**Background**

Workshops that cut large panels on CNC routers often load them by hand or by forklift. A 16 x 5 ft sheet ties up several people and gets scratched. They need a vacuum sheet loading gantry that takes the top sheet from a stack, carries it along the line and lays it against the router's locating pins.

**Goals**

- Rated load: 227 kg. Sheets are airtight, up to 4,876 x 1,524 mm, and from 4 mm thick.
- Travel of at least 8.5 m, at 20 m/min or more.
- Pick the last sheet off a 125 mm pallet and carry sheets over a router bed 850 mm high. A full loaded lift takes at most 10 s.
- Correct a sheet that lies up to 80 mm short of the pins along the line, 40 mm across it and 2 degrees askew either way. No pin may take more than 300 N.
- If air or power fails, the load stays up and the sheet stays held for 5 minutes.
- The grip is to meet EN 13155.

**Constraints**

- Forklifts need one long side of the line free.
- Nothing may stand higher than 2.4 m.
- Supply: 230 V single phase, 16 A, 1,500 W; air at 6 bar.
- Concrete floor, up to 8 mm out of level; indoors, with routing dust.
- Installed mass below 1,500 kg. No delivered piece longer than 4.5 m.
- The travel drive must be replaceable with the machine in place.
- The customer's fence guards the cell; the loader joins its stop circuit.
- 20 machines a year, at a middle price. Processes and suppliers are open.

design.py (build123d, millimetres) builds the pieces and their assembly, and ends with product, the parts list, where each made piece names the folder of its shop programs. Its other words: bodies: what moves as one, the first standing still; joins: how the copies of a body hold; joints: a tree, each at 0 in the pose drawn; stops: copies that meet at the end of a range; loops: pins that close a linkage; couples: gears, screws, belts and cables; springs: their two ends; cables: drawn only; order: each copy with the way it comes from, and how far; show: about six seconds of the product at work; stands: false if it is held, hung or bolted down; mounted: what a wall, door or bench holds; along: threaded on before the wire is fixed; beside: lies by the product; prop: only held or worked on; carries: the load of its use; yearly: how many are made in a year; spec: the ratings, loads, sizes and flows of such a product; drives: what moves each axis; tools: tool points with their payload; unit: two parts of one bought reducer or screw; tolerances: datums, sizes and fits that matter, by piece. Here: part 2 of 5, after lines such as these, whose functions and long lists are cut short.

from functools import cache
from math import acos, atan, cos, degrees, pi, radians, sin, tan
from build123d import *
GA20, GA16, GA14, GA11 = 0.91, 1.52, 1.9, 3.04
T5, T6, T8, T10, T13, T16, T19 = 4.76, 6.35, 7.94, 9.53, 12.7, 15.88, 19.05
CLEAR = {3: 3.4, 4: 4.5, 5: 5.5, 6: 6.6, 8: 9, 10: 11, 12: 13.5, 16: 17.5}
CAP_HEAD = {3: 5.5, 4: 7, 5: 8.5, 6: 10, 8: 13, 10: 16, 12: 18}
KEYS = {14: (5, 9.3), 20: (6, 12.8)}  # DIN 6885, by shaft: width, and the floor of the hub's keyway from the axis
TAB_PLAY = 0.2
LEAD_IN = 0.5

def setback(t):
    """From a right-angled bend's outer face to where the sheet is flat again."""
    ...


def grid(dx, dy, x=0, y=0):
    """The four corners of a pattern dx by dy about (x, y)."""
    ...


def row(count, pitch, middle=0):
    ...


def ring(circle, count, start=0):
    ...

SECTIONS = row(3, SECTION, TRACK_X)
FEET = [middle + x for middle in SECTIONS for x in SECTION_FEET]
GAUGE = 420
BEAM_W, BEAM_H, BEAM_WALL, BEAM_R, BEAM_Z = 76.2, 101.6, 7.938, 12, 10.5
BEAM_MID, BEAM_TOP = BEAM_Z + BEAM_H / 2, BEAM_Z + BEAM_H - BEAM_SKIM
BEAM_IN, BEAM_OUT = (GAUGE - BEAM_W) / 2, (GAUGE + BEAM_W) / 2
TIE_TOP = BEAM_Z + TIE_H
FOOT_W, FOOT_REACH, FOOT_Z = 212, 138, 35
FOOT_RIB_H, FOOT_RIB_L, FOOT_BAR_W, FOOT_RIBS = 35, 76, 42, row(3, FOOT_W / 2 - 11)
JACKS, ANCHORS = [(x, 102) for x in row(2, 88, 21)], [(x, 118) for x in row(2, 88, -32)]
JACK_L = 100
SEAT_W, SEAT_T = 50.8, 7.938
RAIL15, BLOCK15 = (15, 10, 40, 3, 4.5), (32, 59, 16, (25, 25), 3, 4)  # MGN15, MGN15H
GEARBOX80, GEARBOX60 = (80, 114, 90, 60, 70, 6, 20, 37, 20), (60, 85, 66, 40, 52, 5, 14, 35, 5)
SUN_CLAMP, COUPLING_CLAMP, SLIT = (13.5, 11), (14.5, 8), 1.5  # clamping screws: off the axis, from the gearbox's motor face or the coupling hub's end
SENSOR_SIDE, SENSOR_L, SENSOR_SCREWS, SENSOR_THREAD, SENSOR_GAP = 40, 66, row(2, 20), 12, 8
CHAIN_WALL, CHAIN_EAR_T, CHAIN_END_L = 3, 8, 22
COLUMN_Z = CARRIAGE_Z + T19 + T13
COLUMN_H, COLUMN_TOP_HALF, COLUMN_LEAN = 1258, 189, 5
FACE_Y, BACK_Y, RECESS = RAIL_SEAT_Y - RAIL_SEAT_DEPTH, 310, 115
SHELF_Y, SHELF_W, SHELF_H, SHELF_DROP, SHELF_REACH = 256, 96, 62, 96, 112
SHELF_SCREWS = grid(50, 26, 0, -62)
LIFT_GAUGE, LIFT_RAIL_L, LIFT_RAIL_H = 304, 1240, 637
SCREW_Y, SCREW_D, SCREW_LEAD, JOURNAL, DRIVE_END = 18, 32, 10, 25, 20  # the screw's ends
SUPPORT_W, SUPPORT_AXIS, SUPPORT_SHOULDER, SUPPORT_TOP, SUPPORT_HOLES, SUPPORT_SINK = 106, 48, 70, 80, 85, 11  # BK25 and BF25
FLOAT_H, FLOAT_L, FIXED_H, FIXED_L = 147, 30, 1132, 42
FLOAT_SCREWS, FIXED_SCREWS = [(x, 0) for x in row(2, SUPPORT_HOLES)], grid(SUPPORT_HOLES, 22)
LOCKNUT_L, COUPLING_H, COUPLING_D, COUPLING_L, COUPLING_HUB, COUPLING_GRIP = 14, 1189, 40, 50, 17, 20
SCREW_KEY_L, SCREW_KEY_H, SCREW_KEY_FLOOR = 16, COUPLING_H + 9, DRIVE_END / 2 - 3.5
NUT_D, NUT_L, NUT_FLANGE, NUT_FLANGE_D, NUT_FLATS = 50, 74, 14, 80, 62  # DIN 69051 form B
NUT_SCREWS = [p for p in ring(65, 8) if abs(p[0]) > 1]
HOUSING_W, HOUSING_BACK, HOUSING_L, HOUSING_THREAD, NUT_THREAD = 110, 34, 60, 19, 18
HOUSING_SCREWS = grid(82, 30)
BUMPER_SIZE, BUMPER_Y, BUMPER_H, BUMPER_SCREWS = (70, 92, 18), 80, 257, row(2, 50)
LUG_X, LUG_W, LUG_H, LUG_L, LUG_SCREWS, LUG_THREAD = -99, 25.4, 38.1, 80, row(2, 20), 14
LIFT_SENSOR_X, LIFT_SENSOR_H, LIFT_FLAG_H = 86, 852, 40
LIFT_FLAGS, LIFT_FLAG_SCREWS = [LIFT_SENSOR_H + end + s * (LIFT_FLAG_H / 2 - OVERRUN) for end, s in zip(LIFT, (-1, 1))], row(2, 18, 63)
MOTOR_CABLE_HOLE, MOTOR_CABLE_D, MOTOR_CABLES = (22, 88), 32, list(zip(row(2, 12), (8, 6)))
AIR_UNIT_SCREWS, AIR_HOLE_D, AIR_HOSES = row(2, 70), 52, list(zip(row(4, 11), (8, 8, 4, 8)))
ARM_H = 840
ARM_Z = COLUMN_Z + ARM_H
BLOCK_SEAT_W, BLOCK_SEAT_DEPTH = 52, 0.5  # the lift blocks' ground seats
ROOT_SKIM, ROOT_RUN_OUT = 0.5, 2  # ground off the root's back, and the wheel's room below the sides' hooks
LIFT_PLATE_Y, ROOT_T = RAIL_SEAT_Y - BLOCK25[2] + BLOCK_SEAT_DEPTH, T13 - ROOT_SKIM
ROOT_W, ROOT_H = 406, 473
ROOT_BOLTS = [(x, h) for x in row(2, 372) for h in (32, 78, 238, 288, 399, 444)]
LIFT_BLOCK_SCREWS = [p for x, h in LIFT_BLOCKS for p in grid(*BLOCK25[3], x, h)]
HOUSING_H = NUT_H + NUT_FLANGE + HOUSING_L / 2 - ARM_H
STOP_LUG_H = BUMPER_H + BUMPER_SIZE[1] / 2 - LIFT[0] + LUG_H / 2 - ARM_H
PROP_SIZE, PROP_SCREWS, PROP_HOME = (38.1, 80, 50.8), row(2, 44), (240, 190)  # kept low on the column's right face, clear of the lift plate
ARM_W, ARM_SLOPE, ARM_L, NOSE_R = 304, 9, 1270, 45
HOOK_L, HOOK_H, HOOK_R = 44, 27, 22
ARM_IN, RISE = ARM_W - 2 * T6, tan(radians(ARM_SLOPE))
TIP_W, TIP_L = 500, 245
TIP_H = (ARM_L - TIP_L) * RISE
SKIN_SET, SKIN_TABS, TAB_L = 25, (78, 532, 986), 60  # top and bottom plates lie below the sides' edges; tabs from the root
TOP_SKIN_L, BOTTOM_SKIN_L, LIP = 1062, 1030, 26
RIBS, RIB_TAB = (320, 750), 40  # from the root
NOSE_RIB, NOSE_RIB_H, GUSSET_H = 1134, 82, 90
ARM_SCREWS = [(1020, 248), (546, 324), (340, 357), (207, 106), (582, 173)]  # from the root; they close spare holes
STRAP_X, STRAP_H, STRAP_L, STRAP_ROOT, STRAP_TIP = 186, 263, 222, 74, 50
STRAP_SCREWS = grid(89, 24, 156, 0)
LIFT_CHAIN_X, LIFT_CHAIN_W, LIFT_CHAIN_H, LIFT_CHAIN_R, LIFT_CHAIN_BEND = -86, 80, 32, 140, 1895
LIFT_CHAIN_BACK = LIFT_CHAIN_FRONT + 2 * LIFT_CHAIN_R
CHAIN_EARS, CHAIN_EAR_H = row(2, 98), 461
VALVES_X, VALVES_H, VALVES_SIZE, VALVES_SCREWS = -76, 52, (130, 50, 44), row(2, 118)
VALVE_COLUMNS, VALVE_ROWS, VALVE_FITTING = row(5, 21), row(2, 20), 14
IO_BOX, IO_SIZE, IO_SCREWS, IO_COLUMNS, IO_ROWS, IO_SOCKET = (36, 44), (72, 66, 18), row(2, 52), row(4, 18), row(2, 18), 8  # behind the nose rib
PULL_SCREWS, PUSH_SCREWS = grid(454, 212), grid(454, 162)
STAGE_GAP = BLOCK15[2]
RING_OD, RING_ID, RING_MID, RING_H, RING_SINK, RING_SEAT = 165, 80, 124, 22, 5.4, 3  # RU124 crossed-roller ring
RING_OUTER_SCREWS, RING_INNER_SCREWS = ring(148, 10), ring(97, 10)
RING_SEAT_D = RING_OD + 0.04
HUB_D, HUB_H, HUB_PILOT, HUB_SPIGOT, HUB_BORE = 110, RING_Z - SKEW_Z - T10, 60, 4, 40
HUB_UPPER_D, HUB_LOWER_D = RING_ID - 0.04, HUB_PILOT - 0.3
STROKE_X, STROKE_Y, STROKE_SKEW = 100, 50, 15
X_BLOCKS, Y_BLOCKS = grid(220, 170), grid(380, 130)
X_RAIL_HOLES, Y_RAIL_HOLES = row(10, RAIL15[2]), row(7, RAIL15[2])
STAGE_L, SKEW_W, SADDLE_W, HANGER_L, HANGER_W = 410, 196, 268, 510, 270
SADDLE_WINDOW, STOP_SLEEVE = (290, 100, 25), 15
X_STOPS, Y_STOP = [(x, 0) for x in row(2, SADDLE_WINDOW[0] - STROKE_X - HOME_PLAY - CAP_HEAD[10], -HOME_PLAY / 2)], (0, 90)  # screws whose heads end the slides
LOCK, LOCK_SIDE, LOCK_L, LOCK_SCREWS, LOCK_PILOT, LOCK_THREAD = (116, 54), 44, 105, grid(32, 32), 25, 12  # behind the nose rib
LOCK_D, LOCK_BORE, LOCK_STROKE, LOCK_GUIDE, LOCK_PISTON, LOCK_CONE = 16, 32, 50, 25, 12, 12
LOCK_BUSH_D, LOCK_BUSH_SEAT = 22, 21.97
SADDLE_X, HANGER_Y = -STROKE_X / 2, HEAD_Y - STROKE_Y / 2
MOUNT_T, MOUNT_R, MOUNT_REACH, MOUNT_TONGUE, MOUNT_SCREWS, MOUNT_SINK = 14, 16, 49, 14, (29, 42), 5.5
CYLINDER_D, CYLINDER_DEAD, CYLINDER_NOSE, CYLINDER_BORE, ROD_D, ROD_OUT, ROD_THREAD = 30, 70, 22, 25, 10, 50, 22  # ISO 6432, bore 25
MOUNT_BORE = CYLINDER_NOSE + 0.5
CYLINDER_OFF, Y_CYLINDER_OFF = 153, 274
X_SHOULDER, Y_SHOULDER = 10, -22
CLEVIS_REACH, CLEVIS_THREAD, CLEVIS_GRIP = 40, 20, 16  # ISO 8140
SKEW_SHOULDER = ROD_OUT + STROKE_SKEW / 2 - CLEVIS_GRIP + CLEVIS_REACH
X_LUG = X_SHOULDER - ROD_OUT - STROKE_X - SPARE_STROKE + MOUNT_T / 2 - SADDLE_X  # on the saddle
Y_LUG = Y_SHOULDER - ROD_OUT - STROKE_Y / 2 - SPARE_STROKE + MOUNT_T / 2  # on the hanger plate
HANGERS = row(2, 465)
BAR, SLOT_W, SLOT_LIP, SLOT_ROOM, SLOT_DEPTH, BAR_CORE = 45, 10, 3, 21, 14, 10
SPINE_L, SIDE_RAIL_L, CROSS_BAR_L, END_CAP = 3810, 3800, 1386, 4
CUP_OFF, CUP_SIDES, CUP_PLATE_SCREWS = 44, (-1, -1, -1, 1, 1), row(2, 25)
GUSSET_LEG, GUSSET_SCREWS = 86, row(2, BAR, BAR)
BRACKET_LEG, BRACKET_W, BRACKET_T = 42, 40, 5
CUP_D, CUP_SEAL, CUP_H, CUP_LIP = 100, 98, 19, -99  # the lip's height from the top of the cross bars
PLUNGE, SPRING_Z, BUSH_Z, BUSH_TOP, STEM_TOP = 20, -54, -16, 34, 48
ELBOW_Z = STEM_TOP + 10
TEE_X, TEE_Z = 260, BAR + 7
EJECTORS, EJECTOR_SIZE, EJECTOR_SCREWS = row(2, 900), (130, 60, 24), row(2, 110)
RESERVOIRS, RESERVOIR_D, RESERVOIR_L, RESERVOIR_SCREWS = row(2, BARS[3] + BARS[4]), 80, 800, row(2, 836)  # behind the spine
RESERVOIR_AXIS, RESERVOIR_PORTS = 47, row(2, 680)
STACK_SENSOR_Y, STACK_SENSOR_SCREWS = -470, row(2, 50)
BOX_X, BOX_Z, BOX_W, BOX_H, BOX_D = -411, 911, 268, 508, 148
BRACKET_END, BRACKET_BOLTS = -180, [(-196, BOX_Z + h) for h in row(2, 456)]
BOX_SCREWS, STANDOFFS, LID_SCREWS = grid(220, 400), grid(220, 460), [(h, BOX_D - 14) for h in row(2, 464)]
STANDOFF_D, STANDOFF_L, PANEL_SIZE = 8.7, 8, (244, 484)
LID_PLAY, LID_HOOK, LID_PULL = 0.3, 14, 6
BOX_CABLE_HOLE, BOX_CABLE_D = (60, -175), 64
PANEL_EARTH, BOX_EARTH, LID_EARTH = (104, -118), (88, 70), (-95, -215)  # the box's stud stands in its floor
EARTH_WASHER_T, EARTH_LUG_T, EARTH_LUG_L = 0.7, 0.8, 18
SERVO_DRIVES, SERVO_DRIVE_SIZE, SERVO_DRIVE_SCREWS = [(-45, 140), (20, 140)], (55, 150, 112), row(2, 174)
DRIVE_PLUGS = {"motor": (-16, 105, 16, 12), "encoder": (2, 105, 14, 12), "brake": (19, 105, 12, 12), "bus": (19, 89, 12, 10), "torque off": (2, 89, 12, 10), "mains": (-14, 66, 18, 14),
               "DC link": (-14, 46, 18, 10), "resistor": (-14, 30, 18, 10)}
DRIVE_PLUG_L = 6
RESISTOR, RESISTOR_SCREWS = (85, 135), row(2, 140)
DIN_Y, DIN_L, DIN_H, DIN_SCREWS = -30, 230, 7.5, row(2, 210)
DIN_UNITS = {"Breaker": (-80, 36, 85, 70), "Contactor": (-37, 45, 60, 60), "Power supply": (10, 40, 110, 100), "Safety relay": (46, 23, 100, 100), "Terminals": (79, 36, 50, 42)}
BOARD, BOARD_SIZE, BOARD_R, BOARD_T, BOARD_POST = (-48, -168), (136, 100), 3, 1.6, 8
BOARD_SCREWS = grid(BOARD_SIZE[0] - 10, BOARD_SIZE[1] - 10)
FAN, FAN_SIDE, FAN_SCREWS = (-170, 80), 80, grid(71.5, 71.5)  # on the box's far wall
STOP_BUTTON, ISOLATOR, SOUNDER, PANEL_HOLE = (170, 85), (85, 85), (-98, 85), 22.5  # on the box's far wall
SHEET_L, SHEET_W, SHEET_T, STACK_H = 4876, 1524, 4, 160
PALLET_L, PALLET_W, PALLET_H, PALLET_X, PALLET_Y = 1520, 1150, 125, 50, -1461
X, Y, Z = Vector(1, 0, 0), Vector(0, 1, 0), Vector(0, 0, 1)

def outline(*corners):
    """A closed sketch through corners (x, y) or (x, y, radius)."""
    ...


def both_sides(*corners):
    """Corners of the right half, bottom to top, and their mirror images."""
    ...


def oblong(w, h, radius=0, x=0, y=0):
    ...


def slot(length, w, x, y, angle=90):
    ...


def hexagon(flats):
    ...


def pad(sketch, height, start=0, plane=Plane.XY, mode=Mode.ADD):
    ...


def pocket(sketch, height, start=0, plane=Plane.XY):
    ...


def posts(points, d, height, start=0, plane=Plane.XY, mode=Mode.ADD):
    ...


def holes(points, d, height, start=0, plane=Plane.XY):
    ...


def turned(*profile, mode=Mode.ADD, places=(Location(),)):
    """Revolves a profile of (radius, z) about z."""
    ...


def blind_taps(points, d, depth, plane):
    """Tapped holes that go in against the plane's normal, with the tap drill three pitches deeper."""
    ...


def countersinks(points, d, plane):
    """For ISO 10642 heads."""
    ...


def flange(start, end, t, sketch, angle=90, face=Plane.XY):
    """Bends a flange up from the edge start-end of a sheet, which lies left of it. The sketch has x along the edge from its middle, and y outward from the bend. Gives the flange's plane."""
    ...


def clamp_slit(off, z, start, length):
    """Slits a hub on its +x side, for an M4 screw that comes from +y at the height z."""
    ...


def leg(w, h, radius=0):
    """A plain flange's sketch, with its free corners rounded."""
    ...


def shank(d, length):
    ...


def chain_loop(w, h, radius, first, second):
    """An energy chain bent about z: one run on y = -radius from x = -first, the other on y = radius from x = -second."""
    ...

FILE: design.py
def make_column_top():
    with BuildPart() as top:
        pad(outline(*both_sides((50, LIFT_PLATE_Y + 3, 8), (RECESS, FACE_Y), (RECESS, FACE_Y + T13), (COLUMN_TOP_HALF, FACE_Y + T13), (COLUMN_TOP_HALF, BACK_Y))), T13)
        holes([(0, SCREW_Y)], GEARBOX60[3], T13)  # drilled after welding, in a jig that lies on the rail seats
        holes([(x, SCREW_Y + y) for x, y in ring(GEARBOX60[4], 4, 45)], CLEAR[5], T13)
        holes([MOTOR_CABLE_HOLE], MOTOR_CABLE_D, T13)
        pocket(oblong(LIFT_CHAIN_W - 24, LIFT_CHAIN_H - 6, 6, LIFT_CHAIN_X, LIFT_CHAIN_BACK), T13)
        holes([(LIFT_CHAIN_X + x, LIFT_CHAIN_BACK) for x in CHAIN_EARS], 5, T13)
    return top.part


def make_support_bar(screws, height):
    """It spans the recess and carries one of the ball screw's supports."""
    with BuildPart() as bar:
        pad(oblong(2 * RECESS, height), T19)
        holes(screws, 10, T19)
    return bar.part


def make_lower_bar():
    return make_support_bar(FLOAT_SCREWS, 40)


def make_upper_bar():
    return make_support_bar(FIXED_SCREWS, 60)


def make_shelf():
    """Its upright lies on the leaning side plate, so its ledge is bent to lie level."""
    with BuildPart() as shelf:
        pad(outline(*both_sides((SHELF_W / 2, -SHELF_DROP, 8), (SHELF_W / 2, -setback(T6)))), T6)
        flange((SHELF_W / 2, -setback(T6)), (-SHELF_W / 2, -setback(T6)), T6, leg(SHELF_W, SHELF_REACH, 8), 90 + COLUMN_LEAN)
        holes(SHELF_SCREWS, CLEAR[8], T6)
    return shelf.part


def make_support_shim():
    """One under each row of a support's screws; its gauge is picked to bring the ball screw in line with rails and gearbox."""
    with BuildPart() as shim:
        pad(oblong(SUPPORT_W, 20, 2), GA20)
        holes(FLOAT_SCREWS, CLEAR[10], GA20)
    return shim.part


def make_support(length, screws):
    """A ball screw support about z; its base lies toward +y."""
    shoulder, top = SUPPORT_AXIS - SUPPORT_SHOULDER, SUPPORT_AXIS - SUPPORT_TOP
    with BuildPart() as support:
        pad(outline(*both_sides((32, top), (32, shoulder), (SUPPORT_W / 2, shoulder), (SUPPORT_W / 2, SUPPORT_AXIS))), length)
        turned((0, 0), (17.04, 0), (17.04, 6), (20.04, 6), (20.04, length - 6), (17.04, length - 6), (17.04, length), (0, length), mode=Mode.SUBTRACT)
        places = [(x, length / 2 + h) for x, h in screws]
        holes(places, CLEAR[10], SUPPORT_SHOULDER, -SUPPORT_AXIS, Plane.XZ)
        holes(places, 17.5, SUPPORT_SINK, -shoulder - SUPPORT_SINK, Plane.XZ)
    return support.part


def make_support_rings(length, bore):
    """The inner rings and spacers of a support's bearings."""
    with BuildPart() as rings:
        turned((bore / 2, 0), (17, 0), (17, 6.05), (20, 6.05), (20, length - 6.05), (17, length - 6.05), (17, length), (bore / 2, length))
    return rings.part


def make_ball_screw():
    """It is bought with its ends machined for the supports and the key."""
    # The ball track is left out
    end = COUPLING_H + COUPLING_GRIP
    with BuildPart() as screw:
        turned((0, FLOAT_H + 2), (JOURNAL / 2 - 1, FLOAT_H + 2), (JOURNAL / 2, FLOAT_H + 3), (JOURNAL / 2, FLOAT_H + FLOAT_L), (SCREW_D / 2, FLOAT_H + FLOAT_L), (SCREW_D / 2, FIXED_H),
               (JOURNAL / 2, FIXED_H),
               (JOURNAL / 2, COUPLING_H - 1), (DRIVE_END / 2, COUPLING_H - 1), (DRIVE_END / 2, end - 1), (DRIVE_END / 2 - 1, end), (0, end))
        pocket(slot(SCREW_KEY_L, KEYS[DRIVE_END][0], 0, SCREW_KEY_H), DRIVE_END, SCREW_KEY_FLOOR, Plane.YZ)
    return screw.part


def make_ball_nut():
    with BuildPart() as nut:
        posts([(0, 0)], NUT_FLANGE_D, NUT_FLANGE)
        pad(oblong(NUT_FLANGE_D, NUT_FLATS), NUT_FLANGE, mode=Mode.INTERSECT)
        posts([(0, 0)], NUT_D - 0.04, NUT_L)
        holes([(0, 0)], SCREW_D + 0.1, NUT_L)
        holes(NUT_SCREWS, CLEAR[8], NUT_FLANGE)
    return nut.part


def make_nut_housing():
    front = LIFT_PLATE_Y - SCREW_Y
    with BuildPart() as housing:
        pad(outline(*both_sides((HOUSING_W / 2, front, 2), (HOUSING_W / 2, HOUSING_BACK, 12))), HOUSING_L)
        turned((0, 0), (NUT_D / 2 + LEAD_IN, 0), (NUT_D / 2, LEAD_IN), (NUT_D / 2, HOUSING_L), (0, HOUSING_L), mode=Mode.SUBTRACT)
        blind_taps(NUT_SCREWS, 8, NUT_THREAD, Plane((0, 0, 0), X, -Z))
        blind_taps([(x, HOUSING_L / 2 + h) for x, h in HOUSING_SCREWS], 10, HOUSING_THREAD, Plane.XZ.offset(-front))
    return housing.part


def make_coupling():
    """Two keyed clamping hubs."""
    # Jaws and spider are drawn as one sleeve between the hubs
    r, small, upper = COUPLING_D / 2, GEARBOX60[6] / 2 - 0.01, COUPLING_L - COUPLING_HUB
    with BuildPart() as coupling:
        turned((DRIVE_END / 2, 0), (r, 0), (r, COUPLING_HUB), (r - 1, COUPLING_HUB), (r - 1, upper), (r, upper), (r, COUPLING_L), (small, COUPLING_L), (small, upper), (DRIVE_END / 2, upper))
        for (key, keyway), start in ((KEYS[DRIVE_END], 0), (KEYS[GEARBOX60[6]], upper)):
            pocket(oblong(keyway, key, x=-keyway / 2), COUPLING_HUB + 1, start)
        clamp_slit(*COUPLING_CLAMP, 0, 16)
        clamp_slit(COUPLING_CLAMP[0], COUPLING_L - COUPLING_CLAMP[1], COUPLING_L - 16, 16)
    return coupling.part


def make_buffer_ring(height):
    with BuildPart() as bumper:
        turned((18, 0), (25, 0), (25, height), (18, height))
    return bumper.part


def make_bumper():
    w, h, t = BUMPER_SIZE
    with BuildPart() as bumper:
        pad(oblong(w, h, 3), t)
        holes([(0, y) for y in BUMPER_SCREWS], CLEAR[6], t)
        holes([(0, y) for y in BUMPER_SCREWS], 12, 8, t - 8)
    return bumper.part


def make_arm_prop():
    """Before the travel motor is taken out, it is screwed on under the raised lift plate, so that the arm doesn't hang on the lift's brake alone."""
    w, h, deep = PROP_SIZE
    with BuildPart() as prop:
        pad(oblong(w, h), deep)
        holes([(0, y) for y in PROP_SCREWS], CLEAR[10], deep)
    return prop.part


def make_lift_flag():
    """An angle on the right web; x is the product's y. Its slots set where the lift sensor trips."""
    start, end = LIFT_PLATE_Y + SENSOR_SIDE + SENSOR_GAP + setback(GA11), LIFT_FLAG_SCREWS[1] + 10
    half = LIFT_FLAG_H / 2
    with BuildPart() as flag:
        pad(outline((start, -half), (end, -half, 4), (end, half, 4), (start, half)), GA11)
        flange((start, half), (start, -half), GA11, leg(LIFT_FLAG_H, 40, 4))
        for y in LIFT_FLAG_SCREWS:
            pocket(slot(18, CLEAR[5], y, 0), GA11)
    return flag.part


def make_air_unit():
    """A filter regulator with gauge and hand dump valve on its wall plate; y is up."""
    with BuildPart() as unit:
        pad(oblong(86, 30, 4), 3)
        pad(oblong(50, 50, 4), 52, 3)
        posts([(0, 29)], 38, 85, 25, Plane.XZ)
        posts([(0, 29)], 32, 40, -65, Plane.XZ)
        posts([(0, 0)], 40, 14, 55)
        holes([(x, 0) for x in AIR_UNIT_SCREWS], CLEAR[6], 3)
    return unit.part


def make_dump_valve():
    """A monitored 3/2 valve on its wall plate, with its coil in front and a silencer below; y is up. The port on top passes its inlet on, unswitched."""
    with BuildPart() as valve:
        pad(oblong(86, 30, 4), 3)
        pad(oblong(50, 50, 4), 52, 3)
        pad(oblong(30, 36, 3), 34, 55)
        posts([(0, 29)], 24, 45, 25, Plane.XZ)
        holes([(x, 0) for x in AIR_UNIT_SCREWS], CLEAR[6], 3)
    return valve.part


def make_lift_chain():
    """An enclosed energy chain with its fixed end bracket; x is up."""
    front, back = LIFT_CHAIN_BEND - ARM_Z - CHAIN_EAR_H, LIFT_CHAIN_BEND - COLUMN_Z - COLUMN_H
    with BuildPart() as chain:
        chain_loop(LIFT_CHAIN_W, LIFT_CHAIN_H, LIFT_CHAIN_R, front + CHAIN_END_L / 2, back)
        for z in CHAIN_EARS:
            pad(oblong(24, 20, 2, LIFT_CHAIN_R, z), CHAIN_EAR_T, -back, Plane.YZ)
        holes([(LIFT_CHAIN_R, z) for z in CHAIN_EARS], CLEAR[5], CHAIN_EAR_T, -back, Plane.YZ)
    return chain.part


# ======================================================================== Arm

LIFT_SENSOR_SCREWS = [(LIFT_SENSOR_X + x, LIFT_SENSOR_H - ARM_H) for x in SENSOR_SCREWS]
SUNK_IN_LIFT_PLATE = {5: LIFT_SENSOR_SCREWS, 6: LIFT_BLOCK_SCREWS, 8: [(LUG_X, STOP_LUG_H + h) for h in LUG_SCREWS], 10: [(x, HOUSING_H + h) for x, h in HOUSING_SCREWS]}
SENSOR_CABLE_HOLE, SENSOR_CABLE_D = (70, 110), 24


def make_lift_plate():
    """The blocks' seats are ground in one setting, with the plate clamped flat on its front, as the arm's root holds it."""
    with BuildPart() as plate:
        pad(oblong(ROOT_W, ROOT_H, 12, y=ROOT_H / 2), T19)
        for x in row(2, LIFT_GAUGE):
            pocket(oblong(BLOCK_SEAT_W, ROOT_H, x=x, y=ROOT_H / 2), BLOCK_SEAT_DEPTH)
        pocket(oblong(130, 150, 25, y=345), T19)
        holes([SENSOR_CABLE_HOLE], SENSOR_CABLE_D, T19)
        holes(ROOT_BOLTS, 12, T19)
        for d, places in SUNK_IN_LIFT_PLATE.items():
            holes(places, CLEAR[d], T19)
            countersinks(places, d, Plane.XY.offset(T19))
    return plate.part


def make_stop_lug():
    with BuildPart() as lug:
        pad(oblong(LUG_W, LUG_H), LUG_L, -LUG_L)
        blind_taps([(0, h) for h in LUG_SCREWS], 8, LUG_THREAD, Plane.XY)
    return lug.part


def make_arm_root():
    """Its back is ground after the arm is welded, so that the bolts don't warp the lift plate and its blocks."""
    height = ROOT_H - ROOT_RUN_OUT
    with BuildPart() as root:
        pad(oblong(ROOT_W, height, 12, y=height / 2), ROOT_T)
        pocket(oblong(230, 340, 30, y=ROOT_H / 2), ROOT_T)
        pocket(oblong(40, 42, 6, LIFT_SENSOR_X), ROOT_T)  # over the lift sensor's screws
        holes(ROOT_BOLTS, CLEAR[12], ROOT_T)
        holes([(LIFT_CHAIN_X + x, CHAIN_EAR_H) for x in CHAIN_EARS], 5, ROOT_T)
    return root.part


# The middle planes of the top and the bottom plate, seen from the side: x runs to the root.
TOP_SKIN = Location((0, ROOT_H - SKIN_SET - T5 / 2), ARM_SLOPE) * Pos(-T5 / 2 * RISE, 0)
BOTTOM_SKIN = Location((0, SKIN_SET + T5 / 2), -ARM_SLOPE) * Pos(-T5 / 2 * RISE, 0)


def make_arm_side():
    """Its hook lies on the lift plate, and sets the arm's height while the bolts go in."""
    hook = (HOOK_L, ROOT_H), (HOOK_L, ROOT_H + 4), (HOOK_L / 2, ROOT_H + HOOK_H, HOOK_R), (-14, ROOT_H - 14 * RISE)
    with BuildPart() as side:
        pad(outline((0, 0), (0, ROOT_H), *hook, (-ARM_L, ROOT_H - ARM_L * RISE, NOSE_R), (-ARM_L, TIP_H + T13), (TIP_L - ARM_L, TIP_H + T13), (TIP_L - ARM_L, TIP_H)), T6)
        for skin in (TOP_SKIN, BOTTOM_SKIN):
            for x in SKIN_TABS:
                pocket(skin * oblong(TAB_L + 2 * TAB_PLAY, T5 + 2 * TAB_PLAY, x=-x), T6)
        for x in RIBS:
            pocket(oblong(T5 + 2 * TAB_PLAY, RIB_TAB + 2 * TAB_PLAY, x=-x - T5 / 2, y=ROOT_H / 2), T6)
        holes([(-x, h) for x, h in ARM_SCREWS], 6, T6)
    return side.part


def skin(length):
    """A plate between the arm's sides, with its tabs; y runs to the root."""
    pad(oblong(ARM_IN, length, y=-length / 2), T5)
    for y in SKIN_TABS:
        pad(oblong(ARM_W - 1, TAB_L, y=-y), T5)


def make_arm_top():
    """Drawn upside down: its lip is bent up from here."""
    with BuildPart() as top:
        skin(TOP_SKIN_L)
        flange((-ARM_IN / 2, -TOP_SKIN_L), (ARM_IN / 2, -TOP_SKIN_L), T5, leg(ARM_IN, LIP - setback(T5)), 90 - ARM_SLOPE)
        pocket(oblong(LIFT_CHAIN_W + 8, 2 * LIFT_CHAIN_H + 20, 4, -LIFT_CHAIN_X), T5)
    return top.part


BOTTOM_HOLES = (160, 545, 900)  # from the root


def make_arm_bottom():
    with BuildPart() as bottom:
        skin(BOTTOM_SKIN_L)
        holes([(0, -y) for y in BOTTOM_HOLES], 170, T5)
    return bottom.part


def make_arm_rib(place):
    h = ROOT_H - 2 * (SKIN_SET + T5 + 0.5 + (place + T5) * RISE)
    with BuildPart() as rib:
        pad(oblong(ARM_IN, h), T5)
        pad(oblong(ARM_W - 1, RIB_TAB), T5)
        pocket(oblong(ARM_IN - 70, h - 70, 30), T5)
    return rib.part


def make_nose_rib():
    with BuildPart() as rib:
        pad(oblong(ARM_IN, NOSE_RIB_H, y=NOSE_RIB_H / 2), T6)
        pocket(oblong(104, 38, 4, VALVES_X, VALVES_H), T6)
        holes([(IO_BOX[0], IO_BOX[1] + h) for h in IO_SCREWS], CLEAR[5], T6)
        holes([(VALVES_X + x, VALVES_H) for x in VALVES_SCREWS], 5, T6)
    return rib.part


def make_tip_plate():
    with BuildPart() as plate:
        pad(oblong(TIP_W, TIP_L, 6), T13)
        holes([(0, 0)], RING_OD + 8, T13)
        pocket(oblong(LOCK_SIDE + 4, LOCK_SIDE + 4, 6, *LOCK), T13)
        holes(PULL_SCREWS, CLEAR[10], T13)
        holes(PUSH_SCREWS, 10, T13)
    return plate.part


def make_tip_gusset():
    reach = (TIP_W - ARM_W) / 2 - 6
    with BuildPart() as gusset:
        pad(outline((0, 0), (reach, 0), (reach, 8), (8, GUSSET_H), (0, GUSSET_H)), T10)
    return gusset.part


def make_strap():
    with BuildPart() as strap:
        pad(outline((-15, -STRAP_ROOT / 2 - 2, 8), (STRAP_L, -STRAP_TIP / 2, 10), (STRAP_L, STRAP_TIP / 2, 10), (-15, STRAP_ROOT / 2 + 2, 8)), T8)
        holes([(0, h - STRAP_H) for x, h in ROOT_BOLTS if x > 0 and abs(h - STRAP_H) < STRAP_ROOT], CLEAR[12], T8)
        holes(STRAP_SCREWS, 6, T8)
    return strap.part


def make_valves():
    """A valve terminal with its bus node: a supply plate, three 5/3 valves and a 3/2 for the lock. On its back stand an 8 mm fitting and the M12 bus plug, seven 4 mm fittings and the link to the sensor box."""
    w, h, d = VALVES_SIZE
    with BuildPart() as valves:
        pad(oblong(w, h, 2), 12)
        pad(oblong(19, h - 20, 1.5, VALVE_COLUMNS[0]), d - 24, 12)
        for x in VALVE_COLUMNS[1:]:
            pad(oblong(19, h - 4, 1.5, x), d - 12, 12)
        posts([(x, y) for x in VALVE_COLUMNS[1:] for y in VALVE_ROWS], 10, 6, d)
        pad(oblong(26, 26, 3, 30, h / 2 + 11), 26, 8)
        posts([(VALVE_COLUMNS[0], y) for y in VALVE_ROWS], 15, VALVE_FITTING, -VALVE_FITTING)
        posts([(x, y) for x in VALVE_COLUMNS[1:] for y in VALVE_ROWS], 10, VALVE_FITTING, -VALVE_FITTING)
        holes([(x, 0) for x in VALVES_SCREWS], CLEAR[5], 12)
    return valves.part


def make_sensor_box():
    """Eight keyed M8 sockets for the sensors of arm and head, the frame's cable and the link."""
    w, h, d = IO_SIZE
    with BuildPart() as box:
        pad(oblong(w, h, 4), d)
        posts([(x, y) for x in IO_COLUMNS for y in IO_ROWS], 10, IO_SOCKET, d)
        holes([(0, y) for y in IO_SCREWS], 5, 12)
    return box.part


# ======================================================================== Head


def mount_screws(along, off, axis="x"):
    """The two screws of a cylinder mount or rod lug whose axis lies that far off a plate's middle."""
    places = [(along, off - s * off / abs(off)) for s in MOUNT_SCREWS]
    return places if axis == "x" else [p[::-1] for p in places]


SKEW_MOUNT_SCREWS = mount_screws(SKEW_SHOULDER - MOUNT_T / 2, CYLINDER_OFF)
X_MOUNT_SCREWS, X_LUG_SCREWS = mount_screws(X_SHOULDER - MOUNT_T / 2, -CYLINDER_OFF), mount_screws(X_LUG, -CYLINDER_OFF)
Y_MOUNT_SCREWS, Y_LUG_SCREWS = mount_screws(Y_SHOULDER - MOUNT_T / 2, Y_CYLINDER_OFF, "y"), mount_screws(Y_LUG, Y_CYLINDER_OFF, "y")
X_RAIL_SCREWS = [(x, y) for y in row(2, 2 * X_BLOCKS[3][1]) for x in X_RAIL_HOLES]
Y_RAIL_SCREWS = [(x, y) for x in row(2, 2 * Y_BLOCKS[3][0]) for y in Y_RAIL_HOLES]
X_BLOCK_SCREWS, Y_BLOCK_SCREWS = ([p for x, y in blocks for p in grid(*BLOCK15[3], x, y)] for blocks in (X_BLOCKS, Y_BLOCKS))
HANGER_SCREWS = [(x, s * (BAR + y)) for x in HANGERS for s in (-1, 1) for y in GUSSET_SCREWS]
LOCK_HOLES, SADDLE_LOCK = [(LOCK[0] + x, LOCK[1] + y) for x, y in LOCK_SCREWS], (LOCK[0] - SADDLE_X, LOCK[1])
EAR = MOUNT_R + 3  # from a cylinder's axis to the edge of the plate that carries it


def make_head_plate():
    with BuildPart() as plate:
        pad(oblong(TIP_W, TIP_L, 6), T16)
        pad(oblong(40, 40, 6, SKEW_MOUNT_SCREWS[0][0], CYLINDER_OFF - EAR - 20), T16)
        holes([(0, 0)], RING_MID + 4, T16)
        holes([(0, 0)], RING_SEAT_D, RING_SEAT, T16 - RING_SEAT)
        holes([*RING_OUTER_SCREWS, *SKEW_MOUNT_SCREWS], 5, T16)
        holes(PULL_SCREWS, 10, T16)
        holes([LOCK], LOCK_PILOT, T16)
        holes(LOCK_HOLES, CLEAR[5], T16)
        countersinks([(x, -y) for x, y in LOCK_HOLES], 5, Plane((0, 0, 0), X, -Z))
    return plate.part


def make_ring(outer):
    """One ring of the crossed-roller bearing."""
    s, mid = 1 if outer else -1, RING_MID / 2 + (0.03 if outer else -0.03)
    screws = RING_OUTER_SCREWS if outer else RING_INNER_SCREWS
    far = RING_OD / 2 if outer else RING_ID / 2
    with BuildPart() as race:
        turned((far, 0), (mid + s * 2, 0), (mid + s * 2, 3), (mid, 3), (mid, RING_H / 2 - 4), (mid + 4, RING_H / 2), (mid, RING_H / 2 + 4), (mid, RING_H - 3), (mid + s * 2, RING_H - 3),
               (mid + s * 2, RING_H), (far, RING_H))
        holes(screws, CLEAR[5], RING_H)
        holes(screws, 9.5, RING_SINK, RING_H - RING_SINK)
    return race.part


def make_hub():
    top, low, bore = HUB_UPPER_D / 2, HUB_LOWER_D / 2, HUB_BORE / 2
    with BuildPart() as hub:
        turned((bore, -HUB_SPIGOT), (low - LEAD_IN, -HUB_SPIGOT), (low, LEAD_IN - HUB_SPIGOT), (low, 0), (HUB_D / 2, 0), (HUB_D / 2, HUB_H), (top, HUB_H),
               (top, HUB_H + HUB_SPIGOT - LEAD_IN), (top - LEAD_IN, HUB_H + HUB_SPIGOT), (bore, HUB_H + HUB_SPIGOT))
        holes(RING_INNER_SCREWS, CLEAR[5], HUB_H)
    return hub.part


def make_skew_plate():
    with BuildPart() as plate:
        pad(oblong(STAGE_L, SKEW_W, 8), T10)
        pad(oblong(36, 60, 6, X_MOUNT_SCREWS[0][0], EAR + 30 - CYLINDER_OFF), T10)
        pad(outline(*both_sides((34, SKEW_W / 2), (13, CYLINDER_OFF - 24, 20), (13, CYLINDER_OFF + 16, 10))), T10)  # the tiller
        pocket(slot(14, ROD_D + 0.3, 0, CYLINDER_OFF), T10)
        holes([(0, 0)], HUB_PILOT, T10)
        holes([(x, 0) for x in row(2, 290)], 80, T10)
        holes([*RING_INNER_SCREWS, *X_MOUNT_SCREWS], 5, T10)
        holes(X_RAIL_SCREWS, 3, T10)
        holes(X_STOPS, 10, T10)
        holes([LOCK], LOCK_BUSH_SEAT, T10)
    return plate.part


def make_saddle():
    with BuildPart() as plate:
        pad(oblong(STAGE_L, SADDLE_W, 8), T10)
        pad(oblong(70, 36, 6, Y_CYLINDER_OFF - EAR - 35, Y_MOUNT_SCREWS[0][1]), T10)
        pocket(oblong(*SADDLE_WINDOW), T10)  # its ends meet the stop screws
        holes(X_BLOCK_SCREWS, CLEAR[3], T10)
        holes(X_LUG_SCREWS, CLEAR[5], T10)
        holes(Y_RAIL_SCREWS, 3, T10)
        holes(Y_MOUNT_SCREWS, 5, T10)
        holes([Y_STOP], 10, T10)
        holes([SADDLE_LOCK], LOCK_BUSH_SEAT, T10)
    return plate.part


def make_hanger_plate():
    with BuildPart() as plate:
        pad(oblong(HANGER_L, HANGER_W, 8), T10)
        pocket(slot(STROKE_Y + CAP_HEAD[10], CAP_HEAD[10] + 1.5, *Y_STOP), T10)  # for the stop screw's head
        holes(Y_BLOCK_SCREWS, CLEAR[3], T10)
        holes(HANGER_SCREWS, 8, T10)
        holes(Y_LUG_SCREWS, CLEAR[5], T10)
        countersinks([(x, -y) for x, y in Y_LUG_SCREWS], 5, Plane((0, 0, 0), X, -Z))
    return plate.part


def mount_blank():
    """A boss about z with a tongue toward -x, whose seat lies at y = half the gap between two plates."""
    seat = STAGE_GAP / 2
    with BuildSketch() as side:
        Circle(MOUNT_R)
        with Locations((-MOUNT_REACH / 2, seat - MOUNT_TONGUE / 2)):
            Rectangle(MOUNT_REACH, MOUNT_TONGUE)
        fillet(side.vertices().filter_by(lambda v: -MOUNT_R - 1 < v.X < 0), 3.5)
    pad(side.sketch, MOUNT_T)
    return [(-x, MOUNT_T / 2) for x in MOUNT_SCREWS], -seat


def make_cylinder_mount():
    with BuildPart() as mount:
        screws, seat = mount_blank()
        holes([(0, 0)], MOUNT_BORE, MOUNT_T)  # for the M22 x 1.5 nose of an ISO 6432 cylinder
        holes(screws, CLEAR[5], MOUNT_TONGUE, seat, Plane.XZ)
        holes(screws, 9.5, MOUNT_SINK, seat + MOUNT_TONGUE - MOUNT_SINK, Plane.XZ)
    return mount.part

def make_rod_lug():
    with BuildPart() as lug:
        screws, seat = mount_blank()
        holes([(0, 0)], ROD_D, MOUNT_T)  # M10 x 1.25
        holes(screws, 5, MOUNT_TONGUE, seat, Plane.XZ)
    return lug.part


PISTON_L, CAP_L = 20, 25


def cylinder_ports(stroke):
    return -CAP_L / 2, CAP_L / 2 - CYLINDER_DEAD - stroke


def make_cylinder(stroke):
    """Its shoulder lies on z = 0, the rod leaves toward +z."""
    back, r = -CYLINDER_DEAD - stroke, CYLINDER_D / 2
    with BuildPart() as barrel:
        turned((0, back), (r, back), (r, back + CAP_L), (r - 1.7, back + CAP_L), (r - 1.7, -CAP_L), (r, -CAP_L), (r, 0), (CYLINDER_NOSE / 2, 0), (CYLINDER_NOSE / 2, CYLINDER_NOSE),
               (ROD_D / 2 + 0.04, CYLINDER_NOSE),
               (ROD_D / 2 + 0.04, -CAP_L), (CYLINDER_BORE / 2, -CAP_L), (CYLINDER_BORE / 2, back + CAP_L), (0, back + CAP_L))
    return barrel.part


def make_rod(stroke):
    """Drawn in; its thread ends ROD_OUT from the cylinder's shoulder."""
    back = CAP_L - CYLINDER_DEAD - stroke
    with BuildPart() as rod:
        turned((0, back), (CYLINDER_BORE / 2 - 0.04, back), (CYLINDER_BORE / 2 - 0.04, back + PISTON_L), (ROD_D / 2, back + PISTON_L), (ROD_D / 2, ROD_OUT - 0.6), (ROD_D / 2 - 0.6, ROD_OUT),
               (0, ROD_OUT))
    return rod.part


def make_lock_cylinder():
    """A shot pin unit, which stands on z = 0. A spring drives its pin in and air draws it, so it locks when the air is dumped."""
    # Its spring is left out
    pilot, top = LOCK_PILOT / 2 - 0.02, LOCK_GUIDE + LOCK_PISTON + LOCK_STROKE
    with BuildPart() as case:
        pad(oblong(LOCK_SIDE, LOCK_SIDE, 4), LOCK_L)
        turned((0, 0.5 - T16), (pilot - LEAD_IN, 0.5 - T16), (pilot, 0.5 + LEAD_IN - T16), (pilot, 0), (0, 0))
        turned((0, -T16), (LOCK_D / 2 + 0.01, -T16), (LOCK_D / 2 + 0.01, LOCK_GUIDE), (LOCK_BORE / 2, LOCK_GUIDE), (LOCK_BORE / 2, top), (11, top), (11, LOCK_L - 4), (0, LOCK_L - 4),
               mode=Mode.SUBTRACT)
        holes(LOCK_SCREWS, 5, LOCK_THREAD)
    return case.part


def make_lock_pin():
    """It passes through skew plate and saddle. Its cone draws the vented skew square from anywhere in its range; the shank then takes the travel's starts and stops."""
    tip, r = 2 - T16 - LOCK_STROKE, LOCK_D / 2 - 0.01
    with BuildPart() as pin:
        turned((0, tip), (1.5, tip), (r, tip + LOCK_CONE), (r, LOCK_GUIDE), (LOCK_BORE / 2 - 0.04, LOCK_GUIDE), (LOCK_BORE / 2 - 0.04, LOCK_GUIDE + LOCK_PISTON), (0, LOCK_GUIDE + LOCK_PISTON))
    return pin.part


def make_lock_bush():
    """The long blocks are tightened with the pin in both bushes."""
    bore, r = LOCK_D / 2 + 0.02, LOCK_BUSH_D / 2
    with BuildPart() as bush:
        turned((bore, 0), (r - LEAD_IN, 0), (r, LEAD_IN), (r, 9.5), (bore + 1, 9.5), (bore, 8.5))
    return bush.part


def make_stop_sleeve():
    with BuildPart() as sleeve:
        turned((5.25, 0), (CAP_HEAD[10] / 2, 0), (CAP_HEAD[10] / 2, STOP_SLEEVE), (5.25, STOP_SLEEVE))
    return sleeve.part


def make_clevis():
    """Along z from its back end; the pin lies along y."""
    # The spring clip that holds the pin is left out
    with BuildPart() as clevis:
        posts([(0, 0)], 18, 15)
        pad(outline(*both_sides((10, 15), (10, CLEVIS_REACH + 12, 6))), 20, -10, Plane.XZ)
        pocket(oblong(20, 10), 40, CLEVIS_THREAD)
        holes([(0, 0)], ROD_D, CLEVIS_THREAD)
        holes([(0, CLEVIS_REACH)], ROD_D, 20, -10, Plane.XZ)
    return clevis.part


# ======================================================================== Cup frame


def profile_section(cells):
    """The section of a slotted profile, one or two cells square."""
    half = cells * BAR / 2
    groove = outline(*both_sides((5.5, half - SLOT_DEPTH), (SLOT_ROOM / 2, half - 9), (SLOT_ROOM / 2, half - SLOT_LIP), (SLOT_W / 2, half - SLOT_LIP), (SLOT_W / 2, half)))
    quarter = [(half - 3, 9), (half - 10.5, 9), (half - 16.5, 15), (15, 15, 4), (15, half - 16.5), (9, half - 10.5), (9, half - 3)]
    room = outline(*[(*tuple(Vector(*c[:2]).rotate(Axis.Z, 90 * k))[:2], *c[2:]) for k in range(4) for c in quarter]) if cells == 2 else None
    with BuildSketch() as section:
        RectangleRounded(2 * half, 2 * half, 3)
        for k in range(4):
            for x in row(cells, BAR):
                add(Rot(Z=90 * k) * Pos(x, 0) * groove, mode=Mode.SUBTRACT)
        with GridLocations(BAR, BAR, cells, cells):
            Circle(BAR_CORE / 2, mode=Mode.SUBTRACT)
        with GridLocations(2 * half - 12, 2 * half - 12, 2, 2):
            RectangleRounded(7.4, 7.4, 1, mode=Mode.SUBTRACT)
        if room:
            add(room, mode=Mode.SUBTRACT)
    return section.sketch


def make_profile(cells, length):
    with BuildPart() as bar:
        pad(profile_section(cells), length, -length / 2)
    return bar.part


def make_end_cap(cells):
    # Its ribbed pegs, which crush in the profile's core holes, are drawn plain
    with BuildPart() as cap:
        pad(oblong(cells * BAR, cells * BAR, 3), END_CAP)
        posts([(x, y) for x in row(cells, BAR) for y in row(cells, BAR)], BAR_CORE + 0.06, 10, -10)
    return cap.part


def make_slot_nut(d):
    """The profile's face lies on z = 0, its slot along x."""
    with BuildPart() as nut:
        pad(outline(*both_sides((6.5, -11), (9.8, -8), (9.8, -SLOT_LIP), (4.8, -SLOT_LIP), (4.8, -0.6))), 20, -10, Plane.YZ)
        holes([(0, 0)], d, 11, -11)
    return nut.part


def make_gusset():
    """A three-cornered web with two flanges, whose outer faces lie on x = 0 and y = 0."""
    bend, start = setback(T5), setback(T5) + 1
    with BuildPart() as gusset:
        pad(outline((bend, bend), (GUSSET_LEG, bend), (GUSSET_LEG, bend + 3), (bend + 3, GUSSET_LEG), (bend, GUSSET_LEG)), T5)
        flange((start, bend), (GUSSET_LEG, bend), T5, leg(GUSSET_LEG - start, BAR - bend, 3))
        flange((bend, GUSSET_LEG), (bend, start), T5, leg(GUSSET_LEG - start, BAR - bend, 3))
        holes([(s, BAR / 2) for s in GUSSET_SCREWS], CLEAR[8], T5, -T5, Plane.XZ)
        holes([(s, BAR / 2) for s in GUSSET_SCREWS], CLEAR[8], T5, plane=Plane.YZ)
    return gusset.part


def make_corner_bracket():
    with BuildPart() as bracket:
        pad(outline((0, 0), (BRACKET_LEG, 0), (BRACKET_LEG, BRACKET_T), (BRACKET_T, BRACKET_LEG), (0, BRACKET_LEG)), BRACKET_W, -BRACKET_W / 2)
        pocket(oblong(BAR, BAR, 0, BRACKET_T + BAR / 2, BRACKET_T + BAR / 2), BRACKET_W - 8, 4 - BRACKET_W / 2)
        holes([(BAR / 2, 0)], CLEAR[8], BRACKET_T, -BRACKET_T, Plane.XZ)
        holes([(BAR / 2, 0)], CLEAR[8], BRACKET_T, plane=Plane.YZ)
    return bracket.part


def make_cup_plate():
    """It lies across a bar; the plunger slides into its fork."""
    with BuildPart() as plate:
        pad(oblong(CUP_OFF + 38, 46, 5, (CUP_OFF - 2) / 2), T5)
        pocket(slot(54.4, 14.4, CUP_OFF + 20, 0, 0), T5)
        holes([(0, y) for y in CUP_PLATE_SCREWS], CLEAR[8], T5)
    return plate.part


def make_plunger_bush():
    """M14 x 1 all along. Heights of the plunger's parts count from the top of the cross bar."""
    with BuildPart() as bush:
        turned((4.04, BUSH_Z), (7, BUSH_Z), (7, BUSH_TOP), (4.04, BUSH_TOP))
    return bush.part


def make_plunger_stem():
    """Hollow, with a G1/4 port below and an M5 port on top."""
    foot = CUP_LIP + CUP_H
    with BuildPart() as stem:
        turned((6.58, foot), (13, foot), (13, foot + 8), (10, foot + 10), (7, SPRING_Z), (4.5, SPRING_Z), (4.5, BUSH_Z - PLUNGE), (4, BUSH_Z - PLUNGE), (4, STEM_TOP), (2.5, STEM_TOP),
               (2.5, STEM_TOP - 6), (2, STEM_TOP - 6), (2, foot + 10), (6.58, foot + 10))
    return stem.part


def make_plunger_spring():
    with BuildPart() as spring:
        turned((4.8, 0), (6.2, 0), (6.2, BUSH_Z - SPRING_Z), (4.8, BUSH_Z - SPRING_Z))
    return spring.part


def make_cup():
    r = CUP_D / 2
    with BuildPart() as cup:
        turned((r, 0), (r, 1.5), (17, CUP_H), (6.58, CUP_H), (6.58, CUP_H + 8), (2.5, CUP_H + 8), (2.5, CUP_H - 8), (19, CUP_H - 8), (CUP_SEAL / 2, 0))
    return cup.part


def make_elbow():
    """A swivelling push-in elbow, M5 to 6 mm hose; the hose leaves along x."""
    high = ELBOW_Z - STEM_TOP
    with BuildPart() as elbow:
        turned(*shank(5, 4), (2.5, 0), (4, 0), (4, high), (0, high))
        posts([(0, high)], 12, 26, -12, Plane.YZ)
        holes([(0, 0)], 2.5, high + 4, -4)
        holes([(0, high)], 6, 16, -2, Plane.YZ)
    return elbow.part


def make_tee():
    """A push-in tee on a foot that clips into the slot; its branch looks toward +y, and a flow valve shuts it if its cup stays uncovered."""
    high = TEE_Z - BAR
    with BuildPart() as tee:
        pad(oblong(30, 18, 2), 2)
        pad(oblong(26, 14, 3), 11, 2)
        pad(outline(*both_sides((7, -SLOT_LIP - 2), (7, -SLOT_LIP), (SLOT_W / 2, -SLOT_LIP), (SLOT_W / 2, 0))), 12, -6, Plane.YZ)
        holes([(0, high)], 6, 26, -13, Plane.YZ)
        holes([(0, high)], 6, 7, -7, Plane.XZ)
    return tee.part


def make_blanking_plug():
    """It shuts the last tee of a circuit; the tee's end lies on z = 0."""
    with BuildPart() as plug:
        turned((0, -9), (2.5, -9), (3.02, -8.5), (3.02, 0), (4, 0), (4, 9), (3, 10), (0, 10))
    return plug.part


def make_reservoir():
    """It lies along x, below the line of its two feet; one of the two ports is used, the other comes shut."""
    r, half, axis = RESERVOIR_D / 2, RESERVOIR_L / 2, Pos(0, -BAR / 2, RESERVOIR_AXIS) * Rot(Y=90)
    with BuildPart() as tank:
        for x in RESERVOIR_SCREWS:
            inward = -x / abs(x)
            pad(oblong(60, 56, 4, x + 18 * inward, -BAR / 4), 4)
            pad(oblong(16, 24, 0, x + 38 * inward, -BAR / 2), 10)
        turned((0, -half), (r, -half, 8), (r, half, 8), (0, half), places=[axis])
        posts([(x, -BAR / 2) for x in RESERVOIR_PORTS], 14, 10, RESERVOIR_AXIS + r - 2)
        turned((0, 4 - half), (r - 2, 4 - half, 5), (r - 2, half - 4, 5), (0, half - 4), places=[axis], mode=Mode.SUBTRACT)
        holes([(x, -BAR / 2) for x in RESERVOIR_PORTS], 6, 14, RESERVOIR_AXIS + r - 6)
        holes([(x, 0) for x in RESERVOIR_SCREWS], CLEAR[6], 4)
    return tank.part


def make_ejector():
    """A vacuum unit: nozzle, check valve, reservoir port, grip and blow-off valve, filter, vacuum switch with display and silencer."""
    w, h, d = EJECTOR_SIZE
    with BuildPart() as ejector:
        pad(oblong(w, 22, 3), 6)
        pad(oblong(w - 40, h, 3, y=-12), d)
        posts([(-20, -20)], 18, 22, d)
        holes([(x, 0) for x in EJECTOR_SCREWS], CLEAR[6], 6)
    return ejector.part


def make_stack_sensor():
    """A laser distance sensor that looks down on the stack; it hangs on two bosses."""
    with BuildPart() as sensor:
        posts([(x, 0) for x in STACK_SENSOR_SCREWS], 12, 5)
        pad(oblong(76, 24, 2), 13, 5)
        holes([(x, 0) for x in STACK_SENSOR_SCREWS], CLEAR[6], 18)
        holes([(x, 0) for x in STACK_SENSOR_SCREWS], 11, 8, 10)
        pocket(oblong(20, 10, 2), 1, 17)
    return sensor.part


# ======================================================================== Control box


def make_box_bracket():
    """In the box's coordinates."""
    left, right = -BOX_W / 2, BRACKET_END - BOX_X
    with BuildPart() as bracket:
        pad(oblong(right - left, BOX_H, 6, (left + right) / 2), T8)
        for y in row(2, 226):
            pocket(oblong(42, 190, 20, right - 29, y), T8)
        pocket(oblong(160, 280, 30, 0, 50), T8)
        holes([BOX_CABLE_HOLE], BOX_CABLE_D + 20, T8)
        holes([(x - BOX_X, z - BOX_Z) for x, z in BRACKET_BOLTS], CLEAR[10], T8)
        holes(BOX_SCREWS, 6, T8)
    return bracket.part


def make_box():
    w, h, deep = BOX_W / 2 - 2 * GA16, BOX_H / 2 - 2 * GA16, BOX_D - 2 * GA16
    corners = [(-w, -h), (w, -h), (w, h), (-w, h)]
    left, right = -BOX_W / 2, BOX_W / 2 - GA16
    with BuildPart() as box:
        pad(outline(*corners), GA16)
        for a, b, high in zip(corners, corners[1:] + corners[:1], (deep - GA16, deep, deep - 2 * GA16, deep)):  # the lid lies on the floor's rim; the roof ends lower, for the bend of the lid's hook
            half = (Vector(b) - Vector(a)).length / 2
            flange(a, b, GA16, outline(*both_sides((half, 0), (half, 1.5), (half + 1.2, 3), (half + 1.2, high))))
        holes([BOX_CABLE_HOLE], BOX_CABLE_D, GA16)
        holes(BOX_SCREWS, CLEAR[6], GA16)
        holes(STANDOFFS, STANDOFF_D, GA16)
        holes([BOX_EARTH], CLEAR[5], GA16, BOX_H / 2 - GA16, Plane.XZ)
        for x in (left, right):
            holes(LID_SCREWS, CLEAR[4], GA16, x, Plane.YZ)
        holes([STOP_BUTTON, ISOLATOR, SOUNDER], PANEL_HOLE, GA16, left, Plane.YZ)
        for y in row(5, 10, 220):  # the air leaves here
            pocket(slot(96, 5, y, 68), GA16, left, Plane.YZ)
        for y in row(9, 8):  # the fan's grille
            pocket(slot(round(2 * ((FAN_SIDE / 2 - 2)**2 - y**2)**0.5), 4, FAN[0] + y, FAN[1]), GA16, left, Plane.YZ)
        holes([(FAN[0] + y, FAN[1] + z) for y, z in FAN_SCREWS], CLEAR[4], GA16, left, Plane.YZ)
    return box.part


def make_lid():
    """It hangs on the box's roof by its hook and lies on the floor's rim, past which it stands as a pull; its outside lies on z = 0."""
    w, top, low = BOX_W / 2 - 3 * GA16 - LID_PLAY, BOX_H / 2 - GA16, -BOX_H / 2 - LID_PULL
    h = top - 4
    with BuildPart() as lid:
        pad(outline((-w, low, 3), (w, low, 3), (w, top), (-w, top)), GA16)
        flange((w, top), (-w, top), GA16, leg(2 * w, LID_HOOK, 3))
        for s in (-1, 1):
            flange(*[(s * w, -h), (s * w, h)][::s], GA16, leg(2 * h, 21, 3))
        holes([(y, BOX_D - z) for y, z in LID_SCREWS], 5.4, BOX_W, -BOX_W / 2, Plane.YZ)
        holes([LID_EARTH], 5, GA16)
    return lid.part


PANEL_SCREWS = [*[(x, y + s) for x, y in SERVO_DRIVES for s in SERVO_DRIVE_SCREWS], *[(RESISTOR[0], RESISTOR[1] + s) for s in RESISTOR_SCREWS]]
POST_PLACES = [(BOARD[0] + x, BOARD[1] + y) for x, y in BOARD_SCREWS]


def make_panel():
    with BuildPart() as panel:
        pad(oblong(*PANEL_SIZE, 5), T5)
        holes([BOX_CABLE_HOLE], BOX_CABLE_D + 10, T5)
        holes(STANDOFFS, CLEAR[6], T5)
        holes([*PANEL_SCREWS, *[(x, DIN_Y) for x in DIN_SCREWS]], 4, T5)
        holes(POST_PLACES, 3, T5)
        holes([PANEL_EARTH], 5, T5)
    return panel.part


def make_standoff():
    with BuildPart() as standoff:
        turned((3, 0), (STANDOFF_D / 2, 0), (STANDOFF_D / 2, STANDOFF_L), (3, STANDOFF_L))
    return standoff.part


def make_grommet(d, wall, cables, flat=0):
    """It grips each cable in a hole of its own; flat: the width of the first cable, if that is flat."""
    r = d / 2 + 0.1
    with BuildPart() as grommet:
        turned((0, -2), (r + 3, -2), (r + 3, 0), (r, 0), (r, wall), (r + 3, wall), (r + 3, wall + 2), (0, wall + 2))
        for at, size in cables:
            holes([at], size, wall + 4, -2)
        if flat:
            pocket(slot(flat, cables[0][1], *cables[0][0]), wall + 4, -2)
    return grommet.part


def make_earth_washer():
    with BuildPart() as washer:
        turned((2.65, 0), (5, 0), (5, EARTH_WASHER_T), (2.65, EARTH_WASHER_T))
    return washer.part


def make_earth_lug():
    """A crimped ring terminal; the wire leaves along +y."""
    with BuildPart() as lug:
        posts([(0, 0)], 10, EARTH_LUG_T)
        pad(oblong(4, 12, y=8), EARTH_LUG_T)
        posts([(0, 2.5)], 5, 8, -EARTH_LUG_L, Plane.XZ)
        holes([(0, 0)], 5.3, EARTH_LUG_T)
    return lug.part


def make_servo_drive():
    """Its plugs are on its underside and, for the bus to the next drive, on top: nothing stands toward the lid."""
    w, h, d = SERVO_DRIVE_SIZE
    with BuildPart() as drive:
        pad(oblong(w, h + 36, 3), 3)
        pad(oblong(w, h, 2), d - 3, 3)
        for x in row(3, 6, 16):  # heat sink fins
            pocket(oblong(3, h, x=x), 70, 8)
        for x, z, wide, deep in DRIVE_PLUGS.values():
            pad(oblong(wide, deep, 1, x, z), DRIVE_PLUG_L, h / 2, Plane.XZ)
        x, z, wide, deep = DRIVE_PLUGS["bus"]
        pad(oblong(wide, deep, 1, x, z), DRIVE_PLUG_L, -h / 2 - DRIVE_PLUG_L, Plane.XZ)
        holes([(0, y) for y in SERVO_DRIVE_SCREWS], CLEAR[4], 3)
    return drive.part


def make_resistor():
    with BuildPart() as resistor:
        pad(oblong(40, RESISTOR_SCREWS[1] * 2 + 14, 3), 3)
        pad(oblong(40, RESISTOR_SCREWS[1] * 2 - 16, 2), 18, 3)
        holes([(0, y) for y in RESISTOR_SCREWS], CLEAR[4], 3)
    return resistor.part


def make_din_rail():
    """EN 60715 top-hat rail, 35 x 7.5."""
    with BuildPart() as rail:
        pad(outline(*both_sides((13.5, 0), (13.5, DIN_H - 1), (17.5, DIN_H - 1), (17.5, DIN_H), (12.5, DIN_H), (12.5, 1))), DIN_L, -DIN_L / 2, Plane.YZ)
        holes([(x, 0) for x in DIN_SCREWS], CLEAR[4], 1)
    return rail.part


def make_din_unit(name):
    _, w, h, d = DIN_UNITS[name]
    with BuildPart() as unit:
        pad(outline(*both_sides((h / 2, 3), (h / 2, d - 16), (h / 2 - 12, d - 16), (h / 2 - 12, d))), w, -w / 2, Plane.YZ)
        pocket(outline(*both_sides((18, 3), (16.9, DIN_H - 1.5), (16.9, DIN_H - 1), (17.5, DIN_H - 1), (17.5, DIN_H))), w, -w / 2, Plane.YZ)
        for y in (16.5, 20):  # frees the catch
            for s in (-1, 1):
                pocket(oblong(2, 22, 0, s * y, 14) if y > 18 else oblong(2, 25 - DIN_H, 0, s * y, (25 + DIN_H) / 2), w, -w / 2, Plane.YZ)
    return unit.part


def make_board():
    with BuildPart() as board:
        pad(oblong(*BOARD_SIZE, BOARD_R), BOARD_T)
        holes(BOARD_SCREWS, 3.2, BOARD_T)
    return board.part


def make_board_post():
    with BuildPart() as post:
        pad(hexagon(5.5), BOARD_POST)
        posts([(0, 0)], 3, 5, -5)
        holes([(0, 0)], 3, 6, BOARD_POST - 6)
    return post.part


def make_fan():
    """A filter fan; its mat lies against the wall, at z = 0."""
    with BuildPart() as fan:
        pad(oblong(FAN_SIDE, FAN_SIDE, 4), 25)
        holes([(0, 0)], FAN_SIDE - 5, 22, 3)
        posts([(0, 0)], 34, 20, 3)
        for k in range(7):
            pad(Rot(Z=360 * k / 7) * oblong(21, 2, x=25.5, y=5), 16, 3)
        holes(FAN_SCREWS, 4, 10)
    return fan.part


def make_panel_switch(knob, height):
    """The head of a 22 mm panel switch; the wall's outside lies on z = 0."""
    with BuildPart() as switch:
        turned((0, -12), (11, -12), (11, 0), (15, 0), (15, 8), (10, 8), (10, 14), (knob / 2, 14), (knob / 2, height, 5), (0, height))
    return switch.part


def make_contact_block():
    with BuildPart() as block:
        pad(oblong(32, 40, 2), 40, -40 - GA16)
        holes([(0, 0)], 22, 12, -12 - GA16)
    return block.part


# ======================================================================== The work


def make_sheets(height):
    with BuildPart() as sheets:
        pad(oblong(SHEET_L, SHEET_W), height)
    return sheets.part


def make_pallet():
    length, block, board = PALLET_L - 2, 165, 14
    with BuildPart() as pallet:
        for y, w in zip(row(3, (PALLET_W - 135) / 2), (135, 195, 135)):
            pad(oblong(length, w, y=y), board)
            for x in row(3, (length - block) / 2):
                pad(oblong(block, w, 0, x, y), PALLET_H - 2 * board, board)
        pad(oblong(length, PALLET_W), board, PALLET_H - board)
    return pallet.part


# ======================================================================== Where everything stands


def place(origin, z=Z, x=None):
    return Plane(origin=origin, x_dir=x, z_dir=z).location


def front(y, x=0, z=0):
    """A plate that stands across y, from there toward the viewer."""
    return place((x, y, z), -Y, X)


def back(y, x=0, z=0):
    return place((x, y, z), Y, -X)


def side(x, y=0, z=0):
    return place((x, y, z), X, Y)


def on(frames, points, z=0, over=False):
    """Places at the points of each frame, at height z; over: turned to work from below."""
    return [f * Pos(*p, z) * Rot(X=180 * over) for f in (frames if isinstance(frames, list) else [frames]) for p in points]


def along_x(places):
    return [(x, 0) for x in places]


def along_y(places):
    return [(0, y) for y in places]


HALF_TURNS = [Rot(Z=0), Rot(Z=180)]
AT = {}

# ---- Track
AT["Beam"] = [Pos(x, 0) * turn * Pos(0, -GAUGE / 2, BEAM_MID) for x in SECTIONS for turn in HALF_TURNS]
AT["Tie"] = [Pos(x, 0, BEAM_Z) for x in FEET]
AT["Rack seat"] = [Pos(x, BEAM_IN - SEAT_W / 2, TIE_TOP) for x in SECTIONS]
AT["Track foot"] = [Pos(x, 0) * turn * Pos(0, BEAM_OUT, FOOT_Z) for x in FEET for turn in HALF_TURNS]
AT["Foot rib"] = [foot * side(x - T8 / 2, 0, T8) for foot in AT["Track foot"] for x in FOOT_RIBS]
AT["Foot bar"] = on(AT["Track foot"], [(0, 0)], T8 + FOOT_RIB_H)
AT["Jack screw"] = on(AT["Track foot"], JACKS, JACK_L - FOOT_Z)
AT["Jack nut"] = on(AT["Track foot"], JACKS, 0, True)
